Subject: Camera rover for 360-degree tours, 60 a year

Hello,

We film virtual tours of museums and parks, and rent the equipment to other crews. Walking with a camera pole puts the operator in every picture. We need a radio-controlled rover that carries our camera head on a pole, and expect to order 60 a year.

The head holds six of our action cameras (59 x 41 x 21 mm, 88 g each, with their own batteries), one for each direction. On top goes a 0.2 kg microphone with a 1/4-20 thread. The head must screw on to a standard 3/8-16 camera stud. Its middle should reach at least 1.3 m, and come down by at least 250 mm for a seated visitor's view.

The rover shows at the bottom of every picture, so keep it within 400 mm wide and 550 mm long. One person lifts it into a car: 12.5 kg at most, ready to run.

It works on gallery floors and firm park paths in dry weather. It must:
- drive at 1.2 m/s, and turn round in one sweep in a 1.2 m aisle;
- climb 1:12 ramps, and stand on them with the power off;
- cross bevelled cable covers 20 mm high with the wheels of one side, all wheels staying on the ground;
- keep the pole upright on a 1:12 slope in any direction, and within 5 degrees of upright when it starts or stops on the level.

Visitors walk around it. If the radio drops out it must stop within 1 m from full speed on the level, and it needs a stop control that a bystander can use.

We want three hours from one charge, using the 7.4 V, 5 Ah packs we already stock (96 x 47 x 25 mm).

The builder is a general precision workshop with printing, sheet work, machining, moulding, casting and welding in house or nearby, and the usual catalogue suppliers.

Regards,
Equipment manager

## Design

## A light head on a high pole

The mass budget is 10 kg. The groups added up come nearer 11 kg, so I use 11 for the loads.

- A 1:12 ramp pulls with 11 x 9.81 x 0.083 = 9 N. I allow 5 N for rolling on a path.
- With two wheels carrying everything, each takes 54 N.
- The head with its cameras weighs 0.8 kg, at 1,430 mm. The microphone adds 0.2 kg above it.

The slope and the 1.2 m aisle decide the layout.

| Choice | Option | Sized at the limit | Result |
|---|---|---|---|
| Pole | Fixed | Leans with the body, over 4.8° on the ramp | Fails |
| | Motor-driven gimbal | 0.8 kg x 0.948 m x g x sin 5.5° = 0.7 N m for the head alone | Saves ballast, but the pole falls over when the stop cuts the power |
| | Weighted pendulum in a free gimbal | About 4 kg of ballast | Chosen: needs no power |
| Steering | One axle | Sweeps a circle of about 1.63 m | Fails |
| | Both axles, opposite ways | About 1.05 m | Chosen |
| Wheels | Rigid chassis | One wheel lifts on a cable cover | Fails |
| | Two rigid axles that roll on links | 260 x tan 6° = 27 mm from side to side at the rear | Chosen |

## Balancing the mast

The gimbal's axes cross at 482 mm. Four steel discs of 101 mm weigh 3.4 kg and hang 310 mm below: 1,050 kg mm, against 0.8 x 948 = 760 for the head. With cap, trim weights, column and pole counted, the mast is bottom-heavy by an estimated 600 kg mm. About 360 remain with the microphone on and the pole right out. That is 5.9 and 3.5 N m per radian.

Two eccentric trim weights, turned against each other, bring the mast plumb. A sealed silicone disc damper on each axis stops the swinging.

A rubber sleeve on the column meets a frame about 200 mm below the pivot. The gap of 31.5 mm at the sides and 33.5 at front and rear gives 9.5° each way. At that angle the lowest disc's edge reaches 337 x sin 9.5° + 50 = 106 mm from the centre. The tower is therefore two flat ladders that lean together at the top and stand wide apart at the foot.

## A body that doesn't lean too far

The mast hangs high, and takes about 26 N m/rad from the body's roll stiffness. The shock springs give about 45. On springs alone the body would lean 45/(45 - 26) = 2.4 times the slope, or 11° on 1:12, and the mast would hit its buffer.

Each axle therefore gets a torsion bar 3.5 mm square. Over 94.5 mm it gives 0.141 x 3.5⁴ x 79,000/94.5 = 17.7 N m/rad. It twists by twice the roll, so it adds four times that, 71 N m/rad. The body then leans 187/(187 - 26) = 1.16 times the slope: 5.5° of the 9.5.

## One motor and one brake

One 540 motor drives both axles through two spur stages (18:45 and 20:72) and a 3:1 bevel pair, 27:1 in all.

- Speed: 7,400 rpm/27 x π x 0.11 m = 1.58 m/s without load.
- Rated pull: 0.45 N m at the output shaft x 3/0.055 m = 25 N, against the 14 needed.
- Holding: a spring-applied brake of 0.14 N m on the lay shaft gives 0.14 x 10.8/0.055 = 27 N, against 9.

Four wheel motors would need four controllers, and a brake on each side. The shaft between the axles is solid, so an axle with a lifted wheel doesn't rob the other of drive or braking. Each axle has an open differential, so the wheels don't scrub in tight turns.

## Steering that moves with the axle

Each servo sits on its own axle, so the suspension doesn't steer. Turning two standing tyres takes about 2 x 0.8 x 27 N x 30 mm = 1.3 N m. The servo's 2 N m on a 32 mm horn gives 62 N x 52 mm = 3.2 N m at the knuckle. At full lock the tie rod's lever on the inner knuckle falls to 12 mm: the need rises to about 2.8 N m, against 3.8.

A limiter on the power board holds driving and cornering together to 0.5 m/s². Full lock is available up to 0.4 m/s, and 2° at top speed.

## Pole and head

Two aluminium tubes, 22.2 and 19.05 mm across, slide by 328 mm under a twist lock. A lever clamp joins the pole to the column and sets the heading. The head is a 94 mm cube cut from a ball, standing on one corner, with a camera in each face.

## Sixty a year: no moulds

| Pieces | Material | Process and what it asks |
|---|---|---|
| Side plates, deck, ladders, gussets, arms | 6061-T6 | Laser-cut; 6.35 mm where edges take M3 threads; the gussets' bearing seats bored |
| Gearbox case, axle housings, knuckles, hub carriers | 6061-T6 | Milled; the gearbox case's bearing seats cut in one set-up |
| Gears, stub axles, differential cases | 42CrMo4 | Turned; gears hobbed |
| Joint yokes, lay shaft | 16MnCr5 | Turned, the lay shaft's teeth hobbed, case-hardened, ground |
| Discs, cap, trim weights | S235 | Turned or laser-cut |
| Rims | PA6 | Turned from rod |
| Shock glands, pistons, kingpin bushes | Brass | Turned from bar |
| Camera cage, battery boxes, hood | ASA | Printed |

Bevel and differential gears, bearings, dampers, servos, motor, brake, ball ends and tyres are bought.

## Power and leads

Two packs sit low on the side plates and are used one at a time. Main switch and stop button lie in series; either cuts the drives and drops the brake. The button's lead runs down the rear ladder. The cameras have their own cells, so no lead goes up the pole.

## Putting it together

1. Gearbox on to one side plate, then the other side plate, deck and wishbones.
2. Axles as units, with the differentials shimmed; then links and electronics.
3. Column with its weights, ladders closed round it, gussets screwed tight. Only then are the pitch trunnions shimmed and pinned, so nothing clamps a bearing.
4. Tower into the chassis, sway bars, shocks. The front shocks cover the tower's screws and come off first in service.
5. Packs, wheels, pole and head. Trim the mast plumb.

Packs lift out after one strap and one plug. Cameras come out when two screws are slackened and the retainer is twisted.

## Check against the brief

| Target | Verdict |
|---|---|
| Head at 1.3 m, down by 250 mm | Met: 1,468 mm, 328 mm of travel |
| 400 x 550 mm | Missed among visitors, where the outriggers are out; about 335 x 490 at full lock as drawn, which leaves the rest for them when folded in |
| 12.5 kg | To be weighed: 10 kg budget, about 11 added up, which leaves 1.5 for the outriggers |
| Six cameras, microphone, threads | Met: six pockets of 59.6 x 41.4 x 23 mm, a 3/8-16 socket below and a 1/4-20 insert on top |
| 1.2 m/s | Met at 7.4 V: 1.58 unloaded, which leaves nearly a quarter for load; a low pack is to be tried, as 1.2 takes 7.4 x 1.2/1.58 = 5.6 V besides the motor's losses |
| 1.2 m aisle | Met as drawn: about 1.05 m; to be tested with outriggers, folded and out |
| Climb and hold 1:12 | Met as drawn: 25 N rated against 14, and 27 N braked against 9; outriggers may touch at the ramp's foot, to be tested |
| 20 mm covers | Met as drawn: 27 mm at the rear, 34 at the front, and the twist takes about 187/4 x 0.077/0.26 = 14 N off a wheel that carries 27; outriggers may catch on the cover, to be tested |
| Gallery floors, firm dry paths | To be tested: 33 mm of clearance and 25 N of pull, but the 5 N for rolling is only an allowance |
| Upright on 1:12 | To be tested: standing takes 5.5° of the 9.5 and moving off an estimated 9.1°, but the drag of dampers and seals decides how plumb the mast settles: at 3.5 N m per radian, 0.06 N m costs 1°, and too much asks for freer dampers |
| Within 5° on starts and stops | To be tested: about 3.6°, if the dampers give 0.4 N m at 1 rpm; missed in an emergency stop |
| Stop within 1 m | To be tested once the limiter is programmed: 1.58²/(2 x 2.5) = 0.50 m, plus 0.16 m in the 0.1 s before it reacts |
| Bystander's stop | Not shown yet: button 444 mm up, so one must stoop, and a press of 11 x 9.81 x 130/444 = 32 N tips the rover; the outriggers must bear a hard slap on it |
| Visitors walk around it | Missed: a push of about 10 N at the head tips the rover |
| Three hours | To be tested: 74 Wh allows 25 W on average |

Weak spots, of which I accept neither of the first two; both stay open:

- A sideways push at the head tips the rover at about 11 x 9.81 x 130/1,430 = 10 N, or a little less as the body leans; a push from front or rear does it at 11 x 9.81 x 165/1,430 = 12 N. Crews must keep visitors off the pole. Before release it needs folding outriggers, not yet in the model that follows, which widen and lengthen the stance among visitors and pass push tests from every side. Their reach, hinges, latches and feet have still to be worked out: each further 10 N at the head takes at least 10 x 1,430/(11 x 9.81) = 133 mm more reach on every side. Folded out they exceed the 400 mm and perhaps the 550 (would you allow that among visitors?), and may cost the turn in the aisle, the foot of a ramp and the crossing of cable covers.
- An emergency stop swings the mast into its buffer, past the 5° of the brief. Even from 1.2 m/s, a stop that used the whole 1 m, 0.12 m of it before the limiter reacts, would brake at 1.2²/(2 x 0.88) = 0.82 m/s² and swing the mast about 3.6° x 0.82/0.5 = 5.9°: may the 5° hold for normal stops only? If not, it needs a top speed of 1.2 m/s, gentler braking and firmer dampers, all still to be worked out.
- The single wheel joints make the speed ripple by 17 to 21% at full lock, which is used only at a crawl.
- The swinging weights pass the receiver's hood by about 3 mm, and the speed controller by about 2.5 less its foam tape, which must be no thicker than 1 mm.

design.py (build123d, millimetres) builds the pieces and their assembly, and ends with product, the parts list, where each made piece names the folder of its shop programs. Its other words: bodies: what moves as one, the first standing still; joins: how the copies of a body hold; joints: a tree, each at 0 in the pose drawn; stops: copies that meet at the end of a range; loops: pins that close a linkage; couples: gears, screws, belts and cables; rolls: how it runs on the floor; springs: their two ends; cables: drawn only; order: each copy with the way it comes from, and how far; show: about six seconds of the product at work; along: threaded on before the wire is fixed; yearly: how many are made in a year; spec: the ratings, loads, sizes and flows of such a product; drives: what moves each axis; tools: tool points with their payload. Part 1 of 4:

FILE: design.py
"""Radio-controlled rover for 360-degree video: two steered crawler axles under a gimballed, counterweighted pole."""

import functools
import math

from build123d import *


# Stock plate
SHEET, PLATE, COVER_T, LADDER_T, WISHBONE_T, LEVER_T, BAR = 1.52, 3.04, 4.76, 6.35, 7.94, 9.53, 9.525
PITCH = {2: 0.4, 3: 0.5, 4: 0.7, 5: 0.8, 6: 1}
CLEAR = {2: 2.4, 3: 3.4, 4: 4.5, 5: 5.5, 6: 6.6}
SLIP, PIN_GRIP, LEAD, BEARING_W = 0.03, 0.02, 0.3, 5  # play of spigots; interference of pins; lead-in of seats; width of every ball bearing
SMALL_SEAT, LARGE_SEAT, JOURNAL_GRIP = 10.99, 15.99, 0.005  # N7 seats of the 11 and 16 mm bearings; k5 journals
FLANGE_T, AXLE_D, SLIDE = 1.1, 8, 0.01  # flange and bore of an F688 bearing; what comes off a shaft that slides into a bearing
SHIM, END_FLOAT = 0.5, 0.06  # shims are stacked from 0.2 to 0.8 at assembly, until a pair of bearings has 0.03 to 0.13 of end float
SPRING_PIN = 3  # ISO 8752, in drilled holes

# Wheels; lengths along the axle count from the kingpin
WHEELBASE, TRACK, TYRE_D, TYRE_W = 330, 260, 110, 42
AXLE_Z, KINGPIN_X = TYRE_D / 2, 100
TYRE_X = TRACK / 2 - KINGPIN_X
STEER, LOCK, INNER_LOCK = 15, 34, 35  # degrees of the inner wheels: as they stand, at full lock, and with their knuckles on the stops
HEAVE, ARTICULATION = {"front": [-5.9, 7.6], "rear": [-5, 4.7]}, {"front": 7.5, "rear": 6}  # degrees, to the ends of the shocks' stroke
RIM_D, RIM_SEAT_D, RIM_BORE, RIM_W, RIM_LIP = 84, 79, 74, 40, 1.5
RIM_BOSS_Z, RIM_WEB_Z, RIM_FACE_Z = 26, 32, 35
HEX_AF, HUB_X, HUB_PIN_X, HUB_THREAD, HUB_L, NUT_AF, NUT_H = 17, 23, 29, 10, 28, 14.287, 5.5
TYRE_WALL, BEAD_W = 2.8, 3.5
SEAM_W, SEAM_DEPTH = 1.6, 0.8

# Universal joints: a barrel in a forked ball, and a pin through barrel and cup
BALL_D, NECK_D, YOKE_D, YOKE_NECK, YOKE_L, YOKE_SCREW, SHAFT_D, FLAT = 10, 5, 12, 7.5, 18, 13.5, 5, 0.5
YOKE_TOP, YOKE_SLOT, YOKE_SLOT_FLOOR = 4.2, 2.5, -3.8
BARREL_D, BARREL_L, JOINT_PIN, CUP_D, CUP_BORE, CUP_LIP, CUP_FLOOR, CUP_BACK = 5, 8.4, 2, 14, 10.2, 2.5, 5.5, 8
SLEEVE_L, SPLINE_AF, SPLINE_FROM, SLIDER_STEM, SLIDER_L = 50, 5, 36, 24, 46

# Axle, about its own centre: +y points to the middle of the rover
HOUSING, HOUSING_FACE, HOUSING_BACK, BOSS_D, BOSS_END, NOSE_Y, NOSE_H = 40, 13, 16, 24, 28, 26, 22
CROWN_ROOM, CROWN_DEPTH, CASE_ROOM, SEAT_D, COVER_SCREW = 35, 9.5, 26, 16, 16
TUBE_D, TUBE_FROM, TUBE_TO, SPIGOT_L, CARRIER_FROM, CARRIER_TO = 19.05, 18, 80, 10, 19, 33
TUBE_PIN, TUBE_PIN_AT, CARRIER_SCREW_Y = 2, 7.5, 23
BEVEL_M, CROWN_Z, PINION_Z, SIDE_Z, SPIDER_Z = 0.8, 42, 14, 16, 10
DIFF_D, DIFF_BORE, DIFF_HALF, DIFF_BACK, DIFF_SCREW_R, DIFF_SEAT = 24.5, 17, 7.55, 10.3, 10.4, 13
DIFF_MOUTH, DIFF_FLANGE_D, CROWN_GRIP = 8.7, 29, 0.05  # at its loosest the crown wheel's press fit carries 9 N m, against 3.9 at the motor's peak
CROWN_BORE, CROWN_BACK, PINION_BACK, BEVEL_FACE = 25, 9, 17.5, 4  # the bought bevel pair: bore, mounting distances and face width
HALF_SHAFT_FROM, HALF_SHAFT_L, PINION_JOINT_Y = 3.5, 86, 52
KNUCKLE_H, KNUCKLE_W, KNUCKLE_SEAT, ARM_Z, ARM_EYE, HEEL = 28, 23, (9.6, 21.9), (4, 10), 4, (15, 7)
TIE_AT, DRAG_AT = (-20, 34), (-3, 52)  # the steering arms point at the middle of the rover, as two steered axles ask (Ackermann)
FORK_BACK, FORK_ROOT, FORK_W, FORK_T, EAR_T = -30, -16, 22, 5, 6
SHOCK_EAR, LINK_EAR, ROLL_EAR = (-2, 28), (20, -12), (7, 24)

# Steering: a 40 x 20 servo lies behind each axle and moves with it, so that the suspension doesn't steer
SERVO_AT, SERVO_HOLES, SERVO_LUG, SERVO_W, SERVO_NOSE, SERVO_BACK = (-52.5, 38, -7.5), [(x, y) for x in (-13.8, 34.2) for y in (-5, 5)], 2.5, 20, 7.5, 18
SERVO_EAR_H, SERVO_RING_D, SERVO_RING_SHIFT = 8.5, 28, 2  # the ring stands forward of its bore, clear of the steering arm
HORN_R, HORN_GAP, HORN_T, SAVER_D, SAVER_L, DRAG_LINK_L = 32, 0.5, 6, 14, 8.5, 44
SERVO_FACE, HORN_Y = SERVO_AT[1] - SERVO_LUG, SERVO_AT[1] + SERVO_NOSE + HORN_GAP

# Ball ends and shocks; a shock's lengths count from its upper eye
EYE_BALL, EYE_W, EYE_D, EYE_REACH, EYE_THREAD, JAM_NUT_H = 7, 10, 10, 15, 8, 2
SHOCK_D, SHOCK_BORE, SHOCK_FLOOR, SHOCK_MOUTH, GLAND_IN, GLAND_OUT = 12, 9, 18.5, 59.5, 4.5, 2.5
ROD_D, PISTON_H, SHOCK_ROD_L, GLAND_THREAD, GLAND_PITCH = 4, 3, 34, 10, 0.75
SPRING_D, SPRING = 8.4, {"front": (1.1, 11, 34), "rear": (1, 10, 35.5)}  # wire, active coils, free length

# Chassis
INNER = 42  # half the room between the side plates
OUTER = INNER + PLATE
SHOCK_TOP = {"front": (-108, 140), "rear": (135, 160)}
POST_L, LINK_PIVOT, WISHBONE_PIVOT, HANDLE_AT = 13, (36, 58), (60, 86), (247, 130)
DECK_Z, DECK_END, DECK_BAR_Y, DECK_SCREW_X = 120, 126, 84, 26
DECK_TOP = DECK_Z + PLATE
ROLL_BAR_AT, ROLL_BAR, ROLL_SQUARE, ROLL_ARM_L, ROLL_BOSS_D, ROLL_BUSH_D, ROLL_FLANGE = (98, 111), 3.5, 3.55, 60, 12, 7, 2  # square torsion bars of 70 N m/rad in roll each
SWITCH_AT, BOX_Z, BOX_SCREW, PACK, BOX_WALL, BOX_BACK, BOX_EAR, STRAP_W = (78, 100), 68, (57, 106), (25, 96, 47), 2, 6, 3, 20
BOX_WINDOW = (28, 10)
BOARD, BOARD_Y, SPACER_L, BOARD_T = (80, 56), 96, 5, 1.6
BOARD_HOLES = [(x, y) for x in (-35.5, 35.5) for y in (-23.5, 23.5)]
PACK_SOCKETS, XT60_PITCH, XT30_PITCH, XT30_PADS_Y, XT30_REACH = [(-24, 13.5), (24, 13.5)], 7.2, 5, -21, 14
SOCKET_X = {"supply": -23.5, "throttle": -10, "front": 2, "receiver": 14, "switch": 26.5, "rear": 0}  # along the board's edges
STOP_SOCKET, BRAKE_SOCKET_Y = (36, 14), -12
# Keyed connectors: width, thickness, length of the socket, depth to which the plug goes in, and length of its grip
CONNECTORS = {"Pack": (15.6, 8.2, 16, 7.5, 8.5), "Supply": (10.2, 5.2, 10, 6, 7), "Signal": (9.9, 6.1, 7, 5.5, 3), "Two-pole": (7.4, 6.1, 7, 5.5, 3),
              "Phase": (13.5, 5.2, 0, 6, 7), "Hall": (10.5, 4, 0, 3.5, 3), "Radio": (9, 4.4, 0, 6, 8), "Brake": (5.9, 4.8, 7.6, 4.5, 2)}
CONTROLLER_AT, CONTROLLER, CONTROLLER_PORTS, PORT_Z = (-21, -97), (36, 36, 17), {"Phase": -9.5, "Hall": 3}, 3.5
RECEIVER_AT, RECEIVER, RECEIVER_PORT, AERIAL_AT, AERIAL_L = (21, -96), (22, 33, 13), 3, (6, -14), 50
HOOD, HOOD_SCREWS = (36, 40, 16), [(0, -24), (-12, 24)]
HOOD_LUG_H = 12  # the screw heads lie below the roof, clear of the swinging weights
LEAD_WAY_AT, LEAD_WAY, TIE_X, TIE_Y, CLIP_X, CLIP_Y, NOSE_CLIP_Y = (-17, -39), (42, 22), (-37, -7.5), -56, 40.2, (-15, 20), -121

# The limiter on the power board ramps the throttle and cuts the lock, so that the two together, as a vector, ask no more than MOST_ACCELERATION (m/s2):
# full lock up to 0.4 m/s, and 2 degrees at the top speed of 1.57 m/s. The transmitter's stop switch, or 0.1 s without a signal, overrides the ramp:
# the speed is run down at STOP_DECELERATION, in 0.5 m, and the brake falls in. The brake alone stops as hard when the stop button or the main switch opens.
MOST_ACCELERATION, STOP_DECELERATION = 0.5, 2.5

# Gearbox: two spur stages and a solid shaft to both axles, in the x-z plane
MODULE, MOTOR_Z, WHEEL_Z, LAY_Z, CENTRE_Z, WHEEL_W, WHEEL_HUB = 0.6, 18, 45, 20, 72, 5, 5
OUTPUT_AT, LAY_ANGLE, MOTOR_ANGLE, MOTOR_SCREW_ANGLE = (0, 71), 127.5, 27, 145
GEAR_ROOM, GEAR_WALL, WHEEL_FROM, LAY_PINION, OUTPUT_HALF, OUTPUT_JOINT_Y = 14.1, 5, 2.5, (-11.3, -4.3), 25.5, 36
OUTPUT_D, CENTRE_FROM, CENTRE_TO, CENTRE_HUB_D, CENTRE_PIN, DOWEL_SLOT = 10, -10.3, 2.7, 16, -1.3, 5
GEARBOX_BOTTOM, GEARBOX_SCREWS = 50, [(-5, 55), (10, 55)]
GEAR_COVER_SCREWS, GEAR_DOWELS = [(-25, 55), (25, 55), (20, 95), (-18, 112)], [(14, 107), (-29, 76)]
MOTOR_D, MOTOR_L, MOTOR_PILOT, MOTOR_HOLES = 36, 53, 13, 25  # 540 motor
BRAKE_D, BRAKE_L, BRAKE_BORE, BRAKE_HUB_L, BRAKE_SCREW_R = 32, 12, 4, 8, 14  # spring-applied brake on the lay shaft: 27 N at the tyres, where a 1:12 ramp pulls with 9

# Tower
LEAN, LADDER_FOOT, LADDER_TOP, APEX_Y, RAIL_W = 17.5, 110, 503, 10.5, 9
RUNGS = [(200, 6), (290, 12), (376, 6), (440, 10)]  # height, width
FOOT_SCREWS, GUSSET_SCREWS = (116, 131), (450, 492)
APEX_Z, APEX_SCREW_Y, APEX_D, APEX_BORE, GUSSET_BOTTOM = 510, 7.5, 57, 49, 432
BUTTON_AT, BUTTON_D, BUTTON_DEPTH = (12, 444), 16, 14  # 16 mm panel hole of the stop button, in the far gusset
BRACE_Z, BRACE_H, BRACE_HALF, BRACE_INNER, BRACE_Y = 284, 12, 79, 62, 68
BRACE_SCREW_X, STRIP_X, STRIP_W, STRIP_WAIST = 20, 74, 10, 9
GIMBAL_Z, RING_HALF, RING_D, RING_BORE, RING_H, RING_LUG_W, RING_BACK_W = 482, (39, 31), 59, 50, 22, 12, 63
TRUNNION_L, TRUNNION_PIN, TRUNNION_PIN_L, TRUNNION_HEAD_D, TRUNNION_HEAD_H = 19, 13.4, 20, 10, 2  # lengths count from under the head
GIMBAL_HUB_D, GIMBAL_HUB_W, GIMBAL_HUB_H, GIMBAL_FLAT = 46, 42, 20, 22.5
# A sealed disc damper on each axis of the gimbal, with its 8 mm square drive: about three quarters of critical damping
DAMPER_D, DAMPER_T, DAMPER_FLANGE, DAMPER_HOLES, DAMPER_EAR, DAMPER_SQUARE, DAMPER_GAP = 42.8, 10.3, (47, 1.6), 56, 9, 8, 3
SWING = 9.5  # degrees each way on both axes, until the buffer on the column meets the brace frame

# Mast: heights above the floor
COLUMN_D, COLUMN_WALL, COLUMN_Z = 31.75, 1.6, (207, 568)
WEIGHT_D, WEIGHT_H, WEIGHTS, WEIGHT_Z, NOTCHES, NOTCH_D, SPINDLE_D, PLUG_L = 101, 14.5, 4, 143, 8, 8, 16, 30
WEIGHT_CAP_D, TRIM_D, TRIM_OFFSET, TRIM_TURNS = 92, 68, 12, (205, 355)
COLLAR_Z, COLLAR_H, COLLAR_D = 258, 10, 42
BUFFER_D, BUFFER_L = 57, 25  # a rubber sleeve that stands on the collar
CLAMP_Z, CLAMP_H, CLAMP_LUG, CLAMP_SCREW_Y, CLAMP_SCREWS, CLAMP_TURN = 549, 40, 8, -28, (9, 30), 30
FOOT_GROOVE = (27.5, 6)  # a screw in the clamp's side runs in it, and keeps the pole in while the lever is open
LEVER_SPACER_L = 13  # with its washer it sets the lever clear of the ring, so that it turns right round
FOOT_TOP, FOOT_SCREW_Z, SOCKET_D, SOCKET_L, FERRULE_D, FERRULE_L = 647, 643, 24, 15, 32, 37
LOWER_D, UPPER_D, TUBE_WALL, LOWER_Z, UPPER_Z = 22.225, 19.05, 0.9, (652, 994), (956, 1339)
LOCK_Z, LOCK_L, LOCK_THREAD, LOCK_NUT_Z, LOCK_NUT_L, LOCK_NUT_D = 974, 42, 25, 1000, 28, 28
COLLET_Z, COLLET_L, CONE_D, CONE_L, GUIDE_H = 1012.5, 9.5, (20.4, 22.4), 3.5, 12  # a cone of 16 degrees a side lets go by itself
CAP_Z, CAP_L, CAP_D, STEM_L, STEM_D = 1319, 26, 27, 24, 18
STUD_D, STUD_PITCH, STUD_L = 9.525, 25.4 / 16, 10  # 3/8-16 UNC camera stud
QUARTER_D, QUARTER_PITCH = 6.35, 25.4 / 20  # 1/4-20 UNC camera thread of the payload's socket
INSERT_D, STEM_INSERT_D, INSERT_L = 8, 11.5, 12.7  # holes of the 1/4 and 3/8 heat-set inserts, whose knurls melt into them
STUD_NECK, STEM_AF, STEM_FLATS, STEM_SCREW_Z = (7.4, 2.5), 16, (14, 22), 6  # thread relief, spanner flats and locking screw

# Head: a cube cut from a ball, standing on a corner
HEAD_Z, HEAD_R, HEAD_HALF, HEAD_WALL, HEADING = 1430, 63, 47, 3, -30
CAMERA, CAMERA_SHIFT, LENS_AT, PAD_T, WINDOW_D, RETAINER_D = (59, 41, 21), -4, (15, 6.5), 2, 76, 83
RETAINER_SCREWS, KEYHOLE_D, KEYHOLE_TURN = (-37.5, 33), 4.4, 8  # unequal, so that a retainer fits one way round
LENS_THREAD, LENS_BARREL = 12, 6  # M12 x 0.5 lens mount

X, Y, Z = Vector(1, 0, 0), Vector(0, 1, 0), Vector(0, 0, 1)
BASE = (Align.CENTER, Align.CENTER, Align.MIN)


# ---------------------------------------------------------------- features


def polar(r, degrees):
    return r * math.cos(math.radians(degrees)), r * math.sin(math.radians(degrees))


def outline(corners, plane=Plane.XY):
    """A sketch through corners (u, v), or (u, v, radius) where one is rounded."""
    with BuildSketch(plane) as sketch:
        Polygon(*[c[:2] for c in corners], align=None)
        for u, v, *radius in corners:
            if radius:
                fillet(sketch.vertices().sort_by_distance((u, v, 0))[0], radius[0])
    return sketch.sketch


def section(*corners):
    """The half section of a turned piece: corners (diameter, z), or (diameter, z, chamfer)."""
    with BuildSketch(Plane.XZ) as sketch:
        Polygon(*[(c[0] / 2, c[1]) for c in corners], align=None)
        for d, z, *edge in corners:
            if edge:
                chamfer(sketch.vertices().sort_by_distance((d / 2, z, 0))[0], edge[0])
    return sketch.sketch


def hole(at, along, d, depth):
    with Locations(Plane(at, z_dir=along)):
        Cylinder(d / 2, depth, align=BASE, mode=Mode.SUBTRACT)


def seat(at, along, d, depth):
    """A bore with a lead-in."""
    hole(at, along, d, depth)
    with Locations(Plane(at, z_dir=along)):
        Cone(d / 2 + LEAD, d / 2, LEAD, align=BASE, mode=Mode.SUBTRACT)


def tapped(at, along, size, depth):
    """A blind thread, with its core hole three pitches deeper."""
    hole(at, along, size, depth)
    hole(at, along, size - PITCH[size], depth + 3 * PITCH[size])


def flat(d, z0, z1):
    """A flat for a set screw or a D-bore, on the +x side of a shaft."""
    with Locations((d / 2 - FLAT, 0, z0)):
        Box(d, d, z1 - z0, align=(Align.MIN, Align.CENTER, Align.MIN), mode=Mode.SUBTRACT)


def d_bore(d, depth):
    """The bore for a shaft with a flat on its +x side."""
    with BuildSketch() as bore:
        Circle(d / 2 + 0.01)
        with Locations((d - FLAT + 0.01, 0)):
            Rectangle(d, d, mode=Mode.SUBTRACT)
    extrude(bore.sketch, depth, mode=Mode.SUBTRACT)


def hexagon(across, z):
    with BuildSketch(Plane.XY.offset(z)) as sketch:
        RegularPolygon(across / 2, 6, major_radius=False)
    return sketch.sketch


def six_flats(across, z0, z1):
    with BuildSketch(Plane.XY.offset(z0)) as scrap:
        Circle(across)
        RegularPolygon(across / 2, 6, major_radius=False, mode=Mode.SUBTRACT)
    extrude(scrap.sketch, z1 - z0, mode=Mode.SUBTRACT)


def flank(module, teeth, backlash, root, tip):
    """One involute flank from root to tip, as (radius, angle from the middle of the tooth)."""
    pitch = module * teeth / 2
    base = pitch * math.cos(math.radians(20))
    involute = lambda r: math.sqrt(max(r * r - base * base, 0)) / base - math.acos(min(base / r, 1))
    half = (math.pi * module / 2 - backlash) / 2 / pitch + involute(pitch)
    start = max(base, pitch - root)
    radii = [pitch - root] * (base > pitch - root) + [start + (pitch + tip - start) * k / 3 for k in range(4)]
    return [(r, math.degrees(half - involute(r))) for r in radii]


def spur_teeth(teeth, z):
    side = flank(MODULE, teeth, 0.05, 1.25 * MODULE, MODULE)
    tooth = [(r, -a) for r, a in side] + side[::-1]  # each flank in three facets
    return outline([polar(r, a + 360 * k / teeth) for k in range(teeth) for r, a in tooth], Plane.XY.offset(z))


def bevel_teeth(teeth, mate, face, back):
    """A straight bevel gear whose cone's apex is the origin and whose back lies at z = back."""
    cone, tip, root = math.atan2(teeth, mate), 0.8 * BEVEL_M, 1.2 * BEVEL_M
    c, s, r, z = math.cos(cone), math.sin(cone), BEVEL_M * teeth / 2, BEVEL_M * mate / 2
    toe = 1 - face / math.hypot(r, z)
    at = lambda h, k=1: (2 * k * (r + h * c), k * (z - h * s))
    low = -root - 0.3
    revolve(section((0, at(low, toe)[1]), at(low, toe), at(tip, toe), at(tip), at(low), (at(low)[0], back), (0, back)), Axis.Z)
    side = [polar(rho, 180 * c / teeth - a) for rho, a in flank(BEVEL_M, teeth / c, 0.1, root, 1.3 * tip)]
    gap = [Vector(u * c, v, z - (u - r / c) * s) for u, v in side + [(u, -v) for u, v in side[::-1]]]
    cutter = Solid.make_loft([Wire.make_polygon([p * k for p in gap]) for k in (toe - 0.05, 1.05)], ruled=True)
    add([cutter.rotate(Axis.Z, 360 * (k + 0.5) / teeth) for k in range(teeth)], mode=Mode.SUBTRACT)


def ladder_y(z):
    """How far a ladder's middle plane stands from the mast at height z."""
    return APEX_Y + (LADDER_TOP - z) * math.tan(math.radians(LEAN))


def up_ladder(z):
    return (z - LADDER_FOOT) / math.cos(math.radians(LEAN))


# ---------------------------------------------------------------- wheels


TYRE_WELL, TYRE_BEAD = RIM_SEAT_D / 2, RIM_W / 2 - RIM_LIP
TYRE_INSIDE = [(TYRE_D / 2 - TYRE_WALL, TYRE_W / 2 - TYRE_WALL, 9 - TYRE_WALL), (RIM_D / 2 + 3, TYRE_W / 2 - TYRE_WALL), (RIM_D / 2 + 1, TYRE_BEAD - BEAD_W), (TYRE_WELL, TYRE_BEAD - BEAD_W)]


def other_side(corners):
    return [(u, -v, *rest) for u, v, *rest in corners[::-1]]


def make_tyre():
    r, w = TYRE_D / 2, TYRE_W / 2
    outside = [(TYRE_WELL, TYRE_BEAD), (RIM_D / 2 + 0.1, TYRE_BEAD), (RIM_D / 2 + 1.5, w, 1.5), (r, w, 9), (r, SEAM_W / 2), (r - SEAM_DEPTH, SEAM_W / 4)]
    with BuildPart() as tyre:
        revolve(outline(outside + other_side(outside) + other_side(TYRE_INSIDE) + TYRE_INSIDE, Plane.XZ), Axis.Z)
    return tyre.part


def make_tyre_foam():
    with BuildPart() as foam:
        revolve(outline(other_side(TYRE_INSIDE) + TYRE_INSIDE, Plane.XZ), Axis.Z)
    return foam.part


def make_rim():
    with BuildPart() as rim:
        revolve(section((RIM_BORE, 0, 0.4), (RIM_D, 0), (RIM_D, RIM_LIP), (RIM_SEAT_D, RIM_LIP), (RIM_SEAT_D, RIM_W - RIM_LIP), (RIM_D, RIM_W - RIM_LIP),
                        (RIM_D, RIM_W), (RIM_D - 6, RIM_W), (RIM_BORE, RIM_W - 1.5), (20, RIM_FACE_Z), (HUB_THREAD + 0.1, RIM_FACE_Z),
                        (HUB_THREAD + 0.1, RIM_BOSS_Z), (28, RIM_BOSS_Z), (28, RIM_WEB_Z), (RIM_BORE, RIM_WEB_Z)), Axis.Z)
        with BuildSketch(Plane.XY.offset(RIM_BOSS_Z)) as socket:  # 17 mm wheel hexagon
            RegularPolygon(HEX_AF / 2 + 0.05, 6, major_radius=False)
            fillet(socket.vertices(), 1.7)
        extrude(amount=RIM_WEB_Z - RIM_BOSS_Z, mode=Mode.SUBTRACT)
    return rim.part


RIM_X = TYRE_X - RIM_W / 2
HEX_Z = (RIM_X + RIM_BOSS_Z - HUB_X, RIM_X + RIM_WEB_Z - HUB_X)


def make_wheel_hub():
    """Its z counts from the outer bearing's face."""
    nose = SHIM + END_FLOAT
    with BuildPart() as hub:
        revolve(section((AXLE_D, nose, 0.3), (14, nose, 0.3), (14, HEX_Z[0]), (18.9, HEX_Z[0]), (18.9, HEX_Z[1], 0.4), (8.4, HEX_Z[1]),
                        (8.4, HEX_Z[1] + 2), (HUB_THREAD, HEX_Z[1] + 2), (HUB_THREAD, HUB_L, 0.7), (0, HUB_L), (0, 12), (AXLE_D, 12)), Axis.Z)
        six_flats(HEX_AF, *HEX_Z)
        hole((-7, 0, HUB_PIN_X - HUB_X), X, SPRING_PIN, 14)
    return hub.part


def make_wheel_nut():
    with BuildPart() as nut:
        revolve(section((HUB_THREAD, 0), (16.6, 0), (16.6, NUT_H, 1.1), (HUB_THREAD, NUT_H)), Axis.Z)
        six_flats(NUT_AF, 0, NUT_H)
    return nut.part


# ---------------------------------------------------------------- universal joints and shafts

CUP = [(0, CUP_FLOOR), (CUP_BORE, CUP_FLOOR), (CUP_BORE, -CUP_LIP, 0.3), (CUP_D, -CUP_LIP, 0.3), (CUP_D, CUP_BACK, 0.5)]


def make_joint_yoke():
    with BuildPart() as yoke:
        Sphere(BALL_D / 2)
        revolve(section((0, 0), (NECK_D, 0), (NECK_D, -YOKE_NECK), (YOKE_D, -YOKE_NECK, 0.5), (YOKE_D, 0.5 - YOKE_L, 0.3), (6.8, 0.5 - YOKE_L),
                        (6.8, -YOKE_L), (SHAFT_D, -YOKE_L, 0.3), (SHAFT_D, 8.5 - YOKE_L), (0, 8.5 - YOKE_L)), Axis.Z)
        fillet([e for e in yoke.edges().filter_by(GeomType.CIRCLE) if abs(e.radius - NECK_D / 2) < 1e-3 and -YOKE_NECK - 0.1 < e.center().Z < 0], 1)
        fillet([e for e in yoke.edges().filter_by(GeomType.CIRCLE) if abs(e.center().Z + YOKE_L - 8.5) < 1e-3], 0.5)
        hole((0, 0, YOKE_TOP), Z, BALL_D, 1)
        hole((0, -BALL_D / 2, 0), Y, BARREL_D, BALL_D)
        with BuildSketch(Plane.YZ):
            SlotOverall(-2 * YOKE_SLOT_FLOOR, YOKE_SLOT, rotation=90)
            Rectangle(YOKE_SLOT, BALL_D, align=(Align.CENTER, Align.MIN))
        extrude(amount=BALL_D, both=True, mode=Mode.SUBTRACT)
        hole((0, 0, -YOKE_SCREW), X, 3, YOKE_D)
    return yoke.part


def make_joint_barrel():
    with BuildPart() as barrel:
        revolve(section((0, -BARREL_L / 2), (BARREL_D - 0.04, -BARREL_L / 2, 0.3), (BARREL_D - 0.04, BARREL_L / 2, 0.3), (0, BARREL_L / 2)), Axis.Z)
        hole((-BARREL_D / 2, 0, 0), X, JOINT_PIN + SLIP, BARREL_D)
    return barrel.part


def make_stub_axle():
    shoulder, end, d = KNUCKLE_SEAT[0] - FLANGE_T, HUB_X + 11.5, AXLE_D - SLIDE
    with BuildPart() as stub:
        revolve(section(*CUP, (10.5, CUP_BACK), (10.5, shoulder), (d, shoulder), (d, end, 0.4), (0, end)), Axis.Z)
        hole((-CUP_D / 2, 0, 0), X, JOINT_PIN - PIN_GRIP, CUP_D)
        hole((-AXLE_D / 2, 0, HUB_PIN_X), X, SPRING_PIN, AXLE_D)
    return stub.part


def make_shaft_sleeve():
    with BuildPart() as sleeve:
        revolve(section((6.2, CUP_FLOOR), *CUP[1:], (9.5, CUP_BACK), (9.5, SLEEVE_L, 0.4), (SPLINE_AF, SLEEVE_L), (SPLINE_AF, SPLINE_FROM), (6.2, SPLINE_FROM)), Axis.Z)
        extrude(hexagon(SPLINE_AF + 0.05, SPLINE_FROM), SLEEVE_L - SPLINE_FROM, mode=Mode.SUBTRACT)
        hole((-CUP_D / 2, 0, 0), X, JOINT_PIN - PIN_GRIP, CUP_D)
    return sleeve.part


def make_shaft_slider():
    with BuildPart() as slider:
        revolve(section(*CUP, (8, CUP_BACK), (8, SLIDER_STEM, 0.3), (5.6, SLIDER_STEM), (5.6, SLIDER_L, 0.6), (0, SLIDER_L)), Axis.Z)
        six_flats(SPLINE_AF - 0.05, SLIDER_STEM, SLIDER_L)
        hole((-CUP_D / 2, 0, 0), X, JOINT_PIN - PIN_GRIP, CUP_D)
    return slider.part


def make_half_shaft():
    with BuildPart() as shaft:
        revolve(section((0, 0), (SHAFT_D, 0, 0.3), (SHAFT_D, HALF_SHAFT_L, 0.3), (0, HALF_SHAFT_L)), Axis.Z)
        flat(SHAFT_D, 0, 7)
        flat(SHAFT_D, HALF_SHAFT_L - 7, HALF_SHAFT_L)
    return shaft.part


# ---------------------------------------------------------------- axle

AXLE_SCREWS = [(a * COVER_SCREW, b * COVER_SCREW) for a in (-1, 1) for b in (-1, 1)]
DIFF_SCREWS = [polar(DIFF_SCREW_R, 45 + 90 * k) for k in range(4)]
JOURNAL_END = TUBE_FROM - END_FLOAT / 2
DIFF_SHOULDER = JOURNAL_END - BEARING_W - SHIM
JOURNAL = [(10, DIFF_BACK), (10, DIFF_SHOULDER), (8 + JOURNAL_GRIP, DIFF_SHOULDER), (8 + JOURNAL_GRIP, JOURNAL_END, 0.3), (SHAFT_D + 0.1, JOURNAL_END), (SHAFT_D + 0.1, DIFF_HALF)]
PINION_SHAFT = (PINION_BACK - BEVEL_FACE, PINION_JOINT_Y - YOKE_L + 7.5)


def make_axle_housing():
    h, n = HOUSING / 2, NOSE_H / 2
    with BuildPart() as housing:
        extrude(outline([(-h, -h, 4), (h, -h, 4), (h, -n, 4.9), (NOSE_Y, -n, 1), (NOSE_Y, n, 1), (h, n, 4.9), (h, h, 4), (-h, h, 4)], Plane.YZ.offset(-HOUSING_FACE)),
                HOUSING_FACE + HOUSING_BACK)
        with BuildSketch(Plane.YZ):
            Circle(BOSS_D / 2)
        extrude(amount=BOSS_END)
        seat((-HOUSING_FACE, 0, 0), X, CROWN_ROOM, CROWN_DEPTH)
        hole((-HOUSING_FACE, 0, 0), X, CASE_ROOM, HOUSING_FACE + DIFF_SEAT)
        seat((BOSS_END, 0, 0), -X, SEAT_D, BOSS_END)
        seat((0, NOSE_Y, 0), -Y, SEAT_D, NOSE_Y)
        hole((0, 0, 0), Z, 3, h)
        hole((TUBE_FROM + TUBE_PIN_AT, 0, 0), -Y, TUBE_PIN - PIN_GRIP, BOSS_D)
        hole((0, CARRIER_SCREW_Y, 0), X, 3, HOUSING_BACK)
        for y, z in AXLE_SCREWS:
            tapped((-HOUSING_FACE, y, z), X, 3, 8)
    return housing.part


def make_axle_cover():
    """Its z runs outward from the face that lies on the housing; the ear on its +x side takes the servo's inner lug."""
    h, ear = HOUSING / 2, -SERVO_AT[2] - SERVO_W / 2
    with BuildPart() as cover:
        extrude(outline([(-h, -h, 4), (h, -h, 4), (h, ear, 4.9), (SERVO_FACE, ear, 1), (SERVO_FACE, h, 1), (-h, h, 4)]), HOUSING_BACK - HOUSING_FACE)
        extrude(outline([(h, ear, 1), (SERVO_FACE, ear, 1), (SERVO_FACE, h, 1), (h, h, 1)]), SERVO_EAR_H)
        Cylinder(BOSS_D / 2, BOSS_END - HOUSING_FACE, align=BASE)
        revolve(section((28, 0), (28, -2), (CROWN_ROOM - 0.06, -2, LEAD), (CROWN_ROOM - 0.06, 0)), Axis.Z)
        seat((0, 0, BOSS_END - HOUSING_FACE), -Z, SEAT_D, BOSS_END)
        hole((0, 0, TUBE_FROM + TUBE_PIN_AT - HOUSING_FACE), -X, TUBE_PIN - PIN_GRIP, BOSS_D)
        for x, y in AXLE_SCREWS:
            hole((x, y, 0), Z, CLEAR[3], HOUSING_BACK - HOUSING_FACE)
        for x, y in SERVO_HOLES[2:]:
            tapped((SERVO_FACE, y - SERVO_AT[2], -SERVO_AT[0] - x - HOUSING_FACE), -X, 3, 7)
    return cover.part


def make_servo_mount():
    """A ring on the axle tube that takes the servo's outer lug; its x and y are the axle's y and z."""
    with BuildPart() as mount:
        with BuildSketch(Plane.XY.offset(-LADDER_T / 2)):
            with Locations((-SERVO_RING_SHIFT, 0)):
                Circle(SERVO_RING_D / 2)
            with Locations((SERVO_FACE, SERVO_AT[2])):
                RectangleRounded(SERVO_FACE - 2, SERVO_W, 2, align=(Align.MAX, Align.CENTER))
        extrude(amount=LADDER_T)
        Hole((TUBE_D + 0.2) / 2)
        hole((0, 0, 0), -X, 3, SERVO_RING_D)
        for _, y in SERVO_HOLES[:2]:
            tapped((SERVO_FACE, SERVO_AT[2] + y, 0), -X, 3, 7)
    return mount.part


def make_axle_tube():
    length, d = TUBE_TO - TUBE_FROM, SEAT_D - SLIP
    half = [(9, BEARING_W), (SMALL_SEAT, BEARING_W), (SMALL_SEAT, 0, 0.3), (d, 0, 0.4), (d, SPIGOT_L), (TUBE_D, SPIGOT_L, 0.3)]
    with BuildPart() as tube:
        revolve(section(*half, *[(d, length - z, *edge) for d, z, *edge in half[::-1]]), Axis.Z)
        for z in (TUBE_PIN_AT, length - TUBE_PIN_AT):
            hole((0, 0, z), -X, TUBE_PIN + 0.1, TUBE_D)
    return tube.part


def make_pinion_carrier():
    """Shims under its shoulder set the pinion's depth of mesh."""
    length, step, d = CARRIER_TO - CARRIER_FROM, NOSE_Y + SHIM - CARRIER_FROM, SEAT_D - SLIP
    with BuildPart() as carrier:
        revolve(section((SMALL_SEAT, 0, 0.2), (d, 0, 0.4), (d, step), (TUBE_D, step), (TUBE_D, length, 0.5), (SMALL_SEAT, length, 0.2)), Axis.Z)
    return carrier.part


def make_pinion_shaft():
    (start, end), shoulder, d = PINION_SHAFT, CARRIER_FROM - 1, SHAFT_D - 2 * SLIDE
    with BuildPart() as shaft:
        revolve(section((0, start), (d, start, 0.3), (d, PINION_BACK), (6.8, PINION_BACK), (6.8, shoulder), (d, shoulder), (d, end, 0.3), (0, end)), Axis.Z)
        flat(SHAFT_D, start, PINION_BACK)
        flat(SHAFT_D, end - 7, end)
    return shaft.part


def make_differential_case():
    """The crown wheel is pressed over it, up to the flange at its closed end."""
    crown_seat = CROWN_BORE + CROWN_GRIP
    with BuildPart() as case:
        revolve(section((DIFF_BORE, -DIFF_MOUTH, 0.3), (DIFF_D, -DIFF_MOUTH, 0.3), (DIFF_D, CROWN_BACK - 5), (crown_seat, CROWN_BACK - 4), (crown_seat, CROWN_BACK),
                        (DIFF_FLANGE_D, CROWN_BACK), (DIFF_FLANGE_D, DIFF_BACK, 0.3), *JOURNAL, (DIFF_BORE, DIFF_HALF)), Axis.Z)
        hole((0, -DIFF_D / 2, 0), Y, 3 - PIN_GRIP, DIFF_D)
        for x, y in DIFF_SCREWS:
            tapped((x, y, -DIFF_MOUTH), Z, 2, 5)
    return case.part


def make_differential_lid():
    spigot = DIFF_BORE - SLIP
    with BuildPart() as lid:
        revolve(section((spigot, DIFF_HALF, 0.3), (spigot, DIFF_MOUTH), (DIFF_D + 0.5, DIFF_MOUTH), (DIFF_D + 0.5, DIFF_BACK, 0.2), *JOURNAL), Axis.Z)
        for x, y in DIFF_SCREWS:
            hole((x, y, DIFF_MOUTH), Z, 2.2, DIFF_BACK - DIFF_MOUTH)
    return lid.part


def make_hub_carrier():
    """The fork on the axle's +x end, about its kingpin."""
    w, gap = FORK_W / 2, KNUCKLE_H / 2 + 0.1
    h = gap + FORK_T
    with BuildPart() as carrier:
        extrude(outline([(FORK_BACK, -w), (-3, -w, 5), (6.5, -4, 5), (6.5, 4, 5), (-3, w, 5), (FORK_BACK, w)], Plane.XY.offset(-h)), 2 * h)
        with Locations((FORK_ROOT, 0, 0)):
            Box(30, 2 * FORK_W, 2 * gap, align=(Align.MIN, Align.CENTER, Align.CENTER), mode=Mode.SUBTRACT)
        (sy, sz), (ly, lz) = SHOCK_EAR, LINK_EAR
        extrude(outline([(-w, -h), (ly + 4.5, -h, 7), (ly + 4.5, lz + 4.5, 4), (w, lz + 4.5, 5), (w, ROLL_EAR[1] + 2.5, 4), (sy + 1, sz + 4.5, 4), (sy - 4.6, sz + 4.5, 4), (-w, h)],
                        Plane.YZ.offset(FORK_BACK)), EAR_T)
        seat((FORK_BACK, 0, 0), X, SEAT_D, FORK_ROOT - FORK_BACK)
        hole((0, 0, -h), Z, 5, 2 * h)
        hole((TUBE_TO - TUBE_PIN_AT - KINGPIN_X, 0, 0), -Y, TUBE_PIN - PIN_GRIP, FORK_W)
        for y, z in (SHOCK_EAR, LINK_EAR, ROLL_EAR):
            hole((FORK_BACK, y, z), X, 3, EAR_T)
    return carrier.part


def make_hub_carrier_mirrored():
    with BuildPart() as carrier:
        add(mirror(make_hub_carrier(), Plane.YZ, mode=Mode.PRIVATE))
    return carrier.part


def make_knuckle():
    """The heel of its arm lies flat on the root of the fork at INNER_LOCK."""
    w, h, (x, drag), r = KNUCKLE_W / 2, KNUCKLE_H / 2, DRAG_AT, ARM_EYE
    locked = lambda u, v: tuple(Vector(u, v).rotate(Axis.Z, -INNER_LOCK))[:2]  # a point that lies there at that lock
    tie = Vector(TIE_AT).rotate(Axis.Z, INNER_LOCK)
    with BuildPart() as knuckle:
        extrude(outline([(-5.5, 3.5, 3), (-5.5, -3.5, 3), (5, -w, 3), (KNUCKLE_SEAT[1], -w, 1), (KNUCKLE_SEAT[1], w, 1), (5, w, 3)], Plane.XY.offset(-h)), KNUCKLE_H)
        extrude(outline([(6, 0), (20, 0), (20, w), (13, w, 5), (x + r, TIE_AT[1], 12), (x + r, drag + r, 3.5), (x - r / 2, drag + r, 3.5),
                         (*locked(tie.X - r, tie.Y + r), 6), (*locked(tie.X - r, tie.Y - r), 3.5), (*locked(FORK_ROOT, HEEL[0]), 3.5), (*locked(FORK_ROOT, HEEL[1]), 1),
                         (-0.25, 7.5, 3.5), (-3.925, 4.7)], Plane.XY.offset(ARM_Z[0])), ARM_Z[1] - ARM_Z[0])
        hole((KNUCKLE_SEAT[0], 0, 0), -X, 18.5, 20)
        seat((KNUCKLE_SEAT[0], 0, 0), X, LARGE_SEAT, 20)
        hole((0, 0, -h), Z, 3, KNUCKLE_H)
        for eye in (TIE_AT, DRAG_AT):
            hole(eye, Z, 3, h)
    return knuckle.part


def make_knuckle_mirrored():
    with BuildPart() as knuckle:
        add(mirror(make_knuckle(), Plane.YZ, mode=Mode.PRIVATE))
    return knuckle.part


def flanged_bush(length):
    with BuildPart() as bush:
        revolve(section((3.1, 0), (4.95, 0, 0.3), (4.95, length), (7.8, length), (7.8, length + 1, 0.2), (3.1, length + 1)), Axis.Z)
    return bush.part


KINGPIN_L, PIVOT_L = FORK_T + 0.2, PLATE + 0.55


def make_kingpin_bush():
    return flanged_bush(KINGPIN_L)


def make_pivot_bush():
    return flanged_bush(PIVOT_L)


# ---------------------------------------------------------------- links and shocks, in the axle's frame


def on_chassis(x, y, z):
    """A point of the chassis, y from its middle, in the frame of the axle at that end."""
    return Vector(x, WHEELBASE / 2 - y, z - AXLE_Z)


def arm_ball(side, angle, arm=TIE_AT):
    """The middle of the tie rod's ball on a steering arm, or of the drag link's."""
    return Vector(side * KINGPIN_X, 0, ARM_Z[1] + EYE_W / 2) + Vector(side * arm[0], arm[1]).rotate(Axis.Z, angle)


def horn_ball(angle):
    return Vector(SERVO_AT[0], HORN_Y + SAVER_L - EYE_W / 2, SERVO_AT[2]) + (Z * HORN_R).rotate(Axis.Y, angle)


def ear_ball(side, ear):
    return Vector(side * (KINGPIN_X + FORK_BACK + EAR_T + EYE_W / 2), *ear)


def link_ball(side):
    return on_chassis(side * (OUTER + EYE_W / 2), *LINK_PIVOT)


def shock_ball(end, side):
    return on_chassis(side * (OUTER + POST_L + EYE_W / 2), abs(SHOCK_TOP[end][0]), SHOCK_TOP[end][1])


TOP_BALL = Vector(0, 0, HOUSING / 2 + EYE_W / 2)
WISHBONE_L = (on_chassis(0, *WISHBONE_PIVOT) - TOP_BALL).length
WISHBONE_HALF = INNER - 0.25
LOWER_LINK_L = (link_ball(1) - ear_ball(1, LINK_EAR)).length
TIE_ROD_L = (arm_ball(1, 0) - arm_ball(-1, 0)).length
DROP_LINK_L, ROLL_ARM_X = 2 * EYE_REACH, OUTER + 0.2 + ROLL_FLANGE
SHOCK_L = {end: (shock_ball(end, 1) - ear_ball(1, SHOCK_EAR)).length for end in SHOCK_TOP}
ROD_END_AT = EYE_REACH - EYE_THREAD
SPRING_L = {end: length - ROD_END_AT - SHOCK_ROD_L - SHOCK_FLOOR for end, length in SHOCK_L.items()}


def make_wishbone():
    """Its ball end's centre is the origin, and the pivots lie at y = WISHBONE_L."""
    w, y, nose = WISHBONE_HALF, WISHBONE_L, EYE_REACH
    right = [(4.5, nose, 1), (4.5, nose + 14, 10), (w, y - 12, 10), (w, y + 4.5, 1.5), (w - 11, y + 4.5, 1.5), (w - 11, y - 14, 10)]
    with BuildPart() as wishbone:
        extrude(outline([*right, (0, nose + 22, 4), *[(-u, v, r) for u, v, r in right[::-1]]], Plane.XY.offset(-WISHBONE_T / 2)), WISHBONE_T)
        tapped((0, nose, 0), Y, 4, 9.5)
        for side in (-1, 1):
            hole((side * w, y, 0), -side * X, 3, 11)
    return wishbone.part


def threaded_rod(length):
    with BuildPart() as rod:
        revolve(section((0, 0), (ROD_D, 0, 0.5), (ROD_D, length, 0.5), (0, length)), Axis.Z)
    return rod.part


def make_lower_link():
    length = LOWER_LINK_L - 2 * ROD_END_AT
    half = [(0, 0), (ROD_D, 0, 0.5), (ROD_D, EYE_THREAD - 1.6), (3, EYE_THREAD - 1.6), (3, EYE_THREAD), (6.35, EYE_THREAD, 0.3)]
    with BuildPart() as link:
        revolve(section(*half, *[(d, length - z, *edge) for d, z, *edge in half[::-1]]), Axis.Z)
    return link.part


def make_tie_rod():
    return threaded_rod(TIE_ROD_L - 2 * ROD_END_AT)


def make_drag_link():
    return threaded_rod(DRAG_LINK_L - 2 * ROD_END_AT)


def make_shock_rod():
    return threaded_rod(SHOCK_ROD_L)


def make_shock_body():
    mouth, thread = SHOCK_MOUTH, SHOCK_MOUTH - GLAND_IN - 1.5
    with BuildPart() as body:
        revolve(section((0, ROD_END_AT), (ROD_D, ROD_END_AT, 0.5), (ROD_D, EYE_REACH - 1.6), (3, EYE_REACH - 1.6), (3, EYE_REACH), (SHOCK_D, EYE_REACH, 1.5),
                        (SHOCK_D, mouth), (GLAND_THREAD, mouth), (GLAND_THREAD, thread),
                        (9.3, thread), (9.3, thread - 1.3), (SHOCK_BORE, thread - 1.3), (SHOCK_BORE, SHOCK_FLOOR), (0, SHOCK_FLOOR)), Axis.Z)
    return body.part


def make_shock_gland():
    bore = ROD_D + 0.1
    with BuildPart() as gland:
        revolve(section((bore, -GLAND_IN), (GLAND_THREAD, -GLAND_IN, 0.6), (GLAND_THREAD, -1.3), (8.8, -1.3), (8.8, 0), (SHOCK_D, 0), (SHOCK_D, GLAND_OUT, 0.4),
                        (bore, GLAND_OUT), (bore, 1.3), (5.7, 1.3), (5.7, 0), (bore, 0)), Axis.Z)  # groove for a 4 x 1 O-ring
        for side in (-1, 1):  # flats for an 11 mm spanner
            with Locations((side * (5.5 + 1), 0, 0)):
                Box(2, SHOCK_D, GLAND_OUT, align=BASE, mode=Mode.SUBTRACT)
    return gland.part


PISTON_PORTS, PORT_D = [(-3, 0), (3, 0)], 1


def make_shock_piston():
    d, height = SHOCK_BORE - 0.08, PISTON_H
    with BuildPart() as piston:
        revolve(section((ROD_D, 0), (d, 0, 0.3), (d, height, 0.3), (ROD_D, height)), Axis.Z)
        for x, y in PISTON_PORTS:
            hole((x, y, 0), Z, PORT_D, height)
    return piston.part


def tube(d, wall, length):
    with BuildPart() as part:
        with BuildSketch():
            Circle(d / 2)
            Circle(d / 2 - wall, mode=Mode.SUBTRACT)
        extrude(amount=length)
    return part.part


def make_front_spring():
    return tube(SPRING_D, SPRING["front"][0], SPRING_L["front"])


def make_rear_spring():
    return tube(SPRING_D, SPRING["rear"][0], SPRING_L["rear"])


def make_shock_post():
    with BuildPart() as post:
        revolve(section((3.2, 0), (7.8, 0, 0.3), (7.8, POST_L - 4), (5.5, POST_L), (3.2, POST_L)), Axis.Z)
    return post.part


def make_torsion_bar():
    with BuildPart() as bar:
        Box(ROLL_BAR, ROLL_BAR, 2 * (ROLL_ARM_X + LADDER_T))
    return bar.part


def make_torsion_bush():
    """Its flange lies between z = 0 and the side plate."""
    length = ROLL_ARM_X - INNER
    with BuildPart() as bush:
        revolve(section((0, 0), (9.2, 0, 0.2), (9.2, ROLL_FLANGE), (ROLL_BUSH_D - 0.08, ROLL_FLANGE), (ROLL_BUSH_D - 0.08, length, LEAD), (0, length)), Axis.Z)
        Box(ROLL_SQUARE, ROLL_SQUARE, length, align=BASE, mode=Mode.SUBTRACT)
    return bush.part


def make_sway_arm():
    r = ROLL_BOSS_D / 2
    with BuildPart() as arm:
        extrude(outline([(-r, -r, 4), (r, -r, 20), (ROLL_ARM_L + 4, -3.6, 3), (ROLL_ARM_L + 4, 3.6, 3), (r, r, 20), (-r, r, 4)], Plane.XY.offset(-LADDER_T / 2)), LADDER_T)
        Box(ROLL_SQUARE, ROLL_SQUARE, LADDER_T, mode=Mode.SUBTRACT)
        hole((0, 0, 0), Y, 3, r)
        hole((ROLL_ARM_L, 0, -LADDER_T / 2), Z, 3, LADDER_T)
    return arm.part


# ---------------------------------------------------------------- gearbox


def beside(centre, r, degrees):
    return tuple(a + b for a, b in zip(centre, polar(r, degrees)))


LAY_AT = beside(OUTPUT_AT, MODULE * (LAY_Z + CENTRE_Z) / 2, LAY_ANGLE)
MOTOR_AT = beside(LAY_AT, MODULE * (MOTOR_Z + WHEEL_Z) / 2, MOTOR_ANGLE)
MOTOR_SCREWS = [beside(MOTOR_AT, MOTOR_HOLES / 2, MOTOR_SCREW_ANGLE + turn) for turn in (0, 180)]  # both come out past the wheels
BRAKE_SCREWS = [polar(BRAKE_SCREW_R, 30 + 120 * k) for k in range(3)]
BRAKE_FACE = GEAR_ROOM + COVER_T
GEARBOX_CROWN = [(30, 84, 8), (18, 119.5, 14), (-17, 119.5, 12), (-36, 104, 14), (-36, 72, 14)]

GEARBOX_BELLY = [(-20, GEARBOX_BOTTOM, 10), (-10, 44.5, 14), (10, 44.5, 14), (20, GEARBOX_BOTTOM, 10)]
GEAR_SHOULDER, GEAR_SEATS = GEAR_ROOM - 1.05, [(OUTPUT_AT, LARGE_SEAT), (LAY_AT, SMALL_SEAT)]


def make_gearbox_case():
    """Its x and y are the rover's x and z; z runs from the motor's face to the cover."""
    b, depth = GEARBOX_BOTTOM, 2 * GEAR_ROOM
    with BuildPart() as case:
        extrude(outline([(-INNER, b, 1), *GEARBOX_BELLY, (INNER, b, 1), (INNER, b + 10, 1), (30, b + 10, 5), *GEARBOX_CROWN, (-30, b + 10, 5), (-INNER, b + 10, 1)]), GEAR_WALL + depth)
        with BuildSketch(Plane.XY.offset(GEAR_WALL)) as room:
            for centre, teeth in ((OUTPUT_AT, CENTRE_Z), (LAY_AT, WHEEL_Z)):
                with Locations(centre):
                    Circle(MODULE * (teeth + 2) / 2 + 0.8)
            with Locations(MOTOR_AT):
                Circle(10)
                SlotCenterToCenter(MOTOR_HOLES, 7.4, rotation=MOTOR_SCREW_ANGLE)
        extrude(amount=depth, mode=Mode.SUBTRACT)
        for (x, y), d in GEAR_SEATS:
            seat((x, y, GEAR_WALL), -Z, d, GEAR_WALL)
        seat((*MOTOR_AT, 0), Z, MOTOR_PILOT, GEAR_WALL)
        for x, y in MOTOR_SCREWS:
            hole((x, y, 0), Z, CLEAR[3], GEAR_WALL)
        for x, y in GEAR_COVER_SCREWS:
            tapped((x, y, GEAR_WALL + depth), -Z, 3, 7)
        for x, y in GEAR_DOWELS:
            hole((x, y, GEAR_WALL + depth), -Z, 3 - PIN_GRIP, 6)
            hole((x, y, GEAR_WALL + depth), -Z, 2.8, 7)
        for side in (-1, 1):
            for y, z in GEARBOX_SCREWS:
                tapped((side * INNER, z, GEAR_ROOM + GEAR_WALL - y), -side * X, 4, 8.5)
    return case.part


def make_gearbox_cover():
    b = GEARBOX_BOTTOM
    with BuildPart() as cover:
        extrude(outline([(-30, b, 5), *GEARBOX_BELLY, (30, b, 5), *GEARBOX_CROWN, (-30, b + 10, 4)]), COVER_T)
        for (x, y), d in GEAR_SEATS:
            seat((x, y, 0), Z, d, COVER_T)
        for x, y in GEAR_COVER_SCREWS:
            hole((x, y, 0), Z, CLEAR[3], COVER_T)
        for x, y in BRAKE_SCREWS:
            hole((LAY_AT[0] + x, LAY_AT[1] + y, 0), Z, 2, COVER_T)
        (x, y), (u, v) = GEAR_DOWELS  # one dowel stands in a hole, the other in a slot that points to it
        hole((x, y, 0), Z, 3 + SLIP, COVER_T)
        with BuildSketch(), Locations((u, v)):
            SlotOverall(DOWEL_SLOT, 3 + SLIP, rotation=math.degrees(math.atan2(y - v, x - u)))
        extrude(amount=COVER_T, mode=Mode.SUBTRACT)
    return cover.part


def make_spur_wheel():
    with BuildPart() as wheel:
        extrude(spur_teeth(WHEEL_Z, 0), WHEEL_W)
        Cylinder(6.5, WHEEL_W + WHEEL_HUB, align=BASE)
        hole((0, 0, 0), Z, 6, WHEEL_W + WHEEL_HUB)
        hole((0, 0, WHEEL_W + WHEEL_HUB / 2), X, 3, 7)
    return wheel.part


def make_lay_shaft(grinding_stock=0):
    end, journal = GEAR_SHOULDER + BEARING_W, SHAFT_D + JOURNAL_GRIP + grinding_stock
    tip, d = BRAKE_FACE + BRAKE_HUB_L, BRAKE_BORE - SLIP
    with BuildPart() as shaft:
        revolve(section((0, -tip), (d, -tip, 0.3), (d, -end), (journal, -end, 0.3), (journal, -GEAR_SHOULDER),
                        (6.8, -GEAR_SHOULDER), (6.8, LAY_PINION[0]), (8, LAY_PINION[0]), (8, WHEEL_FROM), (5.98, WHEEL_FROM),
                        (5.98, GEAR_SHOULDER), (journal, GEAR_SHOULDER), (journal, end, 0.3), (0, end)), Axis.Z)
        flat(6, WHEEL_FROM + WHEEL_W, GEAR_SHOULDER)
        flat(BRAKE_BORE, -tip, -BRAKE_FACE)
        extrude(spur_teeth(LAY_Z, LAY_PINION[0]), LAY_PINION[1] - LAY_PINION[0])
    return shaft.part


OUTPUT_SHOULDER, OUTPUT_JOURNAL = DIFF_SEAT - 0.1, DIFF_SEAT + BEARING_W


def make_centre_wheel():
    with BuildPart() as wheel:
        revolve(section((OUTPUT_D, CENTRE_FROM), (CENTRE_HUB_D, CENTRE_FROM), (CENTRE_HUB_D, CENTRE_TO, 0.5), (OUTPUT_D, CENTRE_TO)), Axis.Z)
        extrude(spur_teeth(CENTRE_Z, CENTRE_FROM), WHEEL_W)
        Hole(OUTPUT_D / 2)
        hole((-CENTRE_HUB_D / 2, 0, CENTRE_PIN), X, 3 - PIN_GRIP, CENTRE_HUB_D)
    return wheel.part


def make_output_shaft():
    d, journal = OUTPUT_D - 0.02, 8 + JOURNAL_GRIP
    end = [(d, OUTPUT_SHOULDER, LEAD), (journal, OUTPUT_SHOULDER), (journal, OUTPUT_JOURNAL, LEAD), (SHAFT_D, OUTPUT_JOURNAL), (SHAFT_D, OUTPUT_HALF, LEAD), (0, OUTPUT_HALF)]
    with BuildPart() as shaft:
        revolve(section(*other_side(end), (d, CENTRE_TO), (12.5, CENTRE_TO), (12.5, CENTRE_TO + 3), (d, CENTRE_TO + 3), *end), Axis.Z)
        flat(SHAFT_D, -OUTPUT_HALF, -OUTPUT_JOURNAL - 1.5)
        flat(SHAFT_D, OUTPUT_JOURNAL + 1.5, OUTPUT_HALF)
        hole((-OUTPUT_D / 2, 0, CENTRE_PIN), X, 3 + SLIP, OUTPUT_D)
    return shaft.part


# ---------------------------------------------------------------- chassis

DECK_BAR_Z = DECK_Z - BAR / 2
SIDE_HOLES = {
    CLEAR[4]: [*GEARBOX_SCREWS, *[(e * DECK_BAR_Y, DECK_BAR_Z) for e in (-1, 1)]],
    CLEAR[3]: [SHOCK_TOP["rear"], HANDLE_AT, *[(e * LINK_PIVOT[0], LINK_PIVOT[1]) for e in (-1, 1)], *[(e * ladder_y(z), z) for e in (-1, 1) for z in FOOT_SCREWS]],
    5: [(e * WISHBONE_PIVOT[0], WISHBONE_PIVOT[1]) for e in (-1, 1)],
    ROLL_BUSH_D: [(e * ROLL_BAR_AT[0], ROLL_BAR_AT[1]) for e in (-1, 1)],
    3: [SHOCK_TOP["front"], *[(e * BOX_SCREW[0], BOX_SCREW[1]) for e in (-1, 1)]],
}


def make_side_plate():
    """Its x and y are the rover's y and z."""
    (fy, fz), (ry, rz), (hy, hz), top = SHOCK_TOP["front"], SHOCK_TOP["rear"], HANDLE_AT, DECK_TOP + 2
    with BuildPart() as plate:
        extrude(outline([(-142, 110, 4), (-104, 106, 20), (-68, 80, 20), (-42, GEARBOX_BOTTOM, 10), (42, GEARBOX_BOTTOM, 10), (68, 80, 20), (112, 101, 30), (165, 105, 60),
                         (hy + 7, hz - 5, 5), (hy + 4, hz + 8, 5), (170, 116, 8), (ry + 6, rz + 8, 5), (ry - 7, rz + 6, 5), (106, top, 12),
                         (-86, top, 12), (fy + 2, fz + 8, 8), (-133, 138, 6)]), PLATE)
        extrude(outline([(141, 114, 3), (160, 116, 3), (138, 150, 3)]), PLATE, mode=Mode.SUBTRACT)
        extrude(outline([(-38, 76, 6), (38, 76, 6), (44, 114, 6), (-44, 114, 6)]), PLATE, mode=Mode.SUBTRACT)
        with BuildSketch():
            for d, places in SIDE_HOLES.items():
                with Locations(*places):
                    Circle(d / 2)
            with Locations(SWITCH_AT):  # panel cut-out of a 19 x 13 rocker switch
                Rectangle(19.2, 12.9)
        extrude(amount=PLATE, mode=Mode.SUBTRACT)
    return plate.part


DECK_SCREWS = [(s * DECK_SCREW_X, e * DECK_BAR_Y) for s in (-1, 1) for e in (-1, 1)]
DECK_TAPS = [*[(x, BOARD_Y + y) for x, y in BOARD_HOLES], *[(RECEIVER_AT[0] + x, RECEIVER_AT[1] + y) for x, y in HOOD_SCREWS]]


def make_deck():
    with BuildPart() as deck:
        with BuildSketch():
            RectangleRounded(2 * INNER - 1, 2 * DECK_END, 6)
            with Locations((0, 24)):  # ways for the leads, and for their tie
                RectangleRounded(58, 92, 3, mode=Mode.SUBTRACT)
            with Locations(LEAD_WAY_AT):
                RectangleRounded(*LEAD_WAY, 4, mode=Mode.SUBTRACT)
            with Locations(*[(x, TIE_Y) for x in TIE_X]):
                Circle(1.8, mode=Mode.SUBTRACT)
            with Locations(*DECK_TAPS):
                Circle(1.5, mode=Mode.SUBTRACT)
        extrude(amount=PLATE)
        with Locations(*[(x, y, PLATE) for x, y in DECK_SCREWS]):
            CounterSinkHole(CLEAR[3] / 2, 3.36, counter_sink_angle=90)
    return deck.part


def make_deck_bar():
    with BuildPart() as bar:
        Box(2 * INNER, BAR, BAR)
        for side in (-1, 1):
            tapped((side * INNER, 0, 0), -side * X, 4, 8.5)
            hole((side * DECK_SCREW_X, 0, -BAR / 2), Z, 3, BAR)
    return bar.part


def make_cross_spacer():
    with BuildPart() as spacer:
        revolve(section((0, -INNER), (7.938, -INNER, 0.3), (7.938, INNER, 0.3), (0, INNER)), Axis.Z)
        for side in (-1, 1):
            tapped((0, 0, side * INNER), -side * Z, 3, 10.5)
    return spacer.part
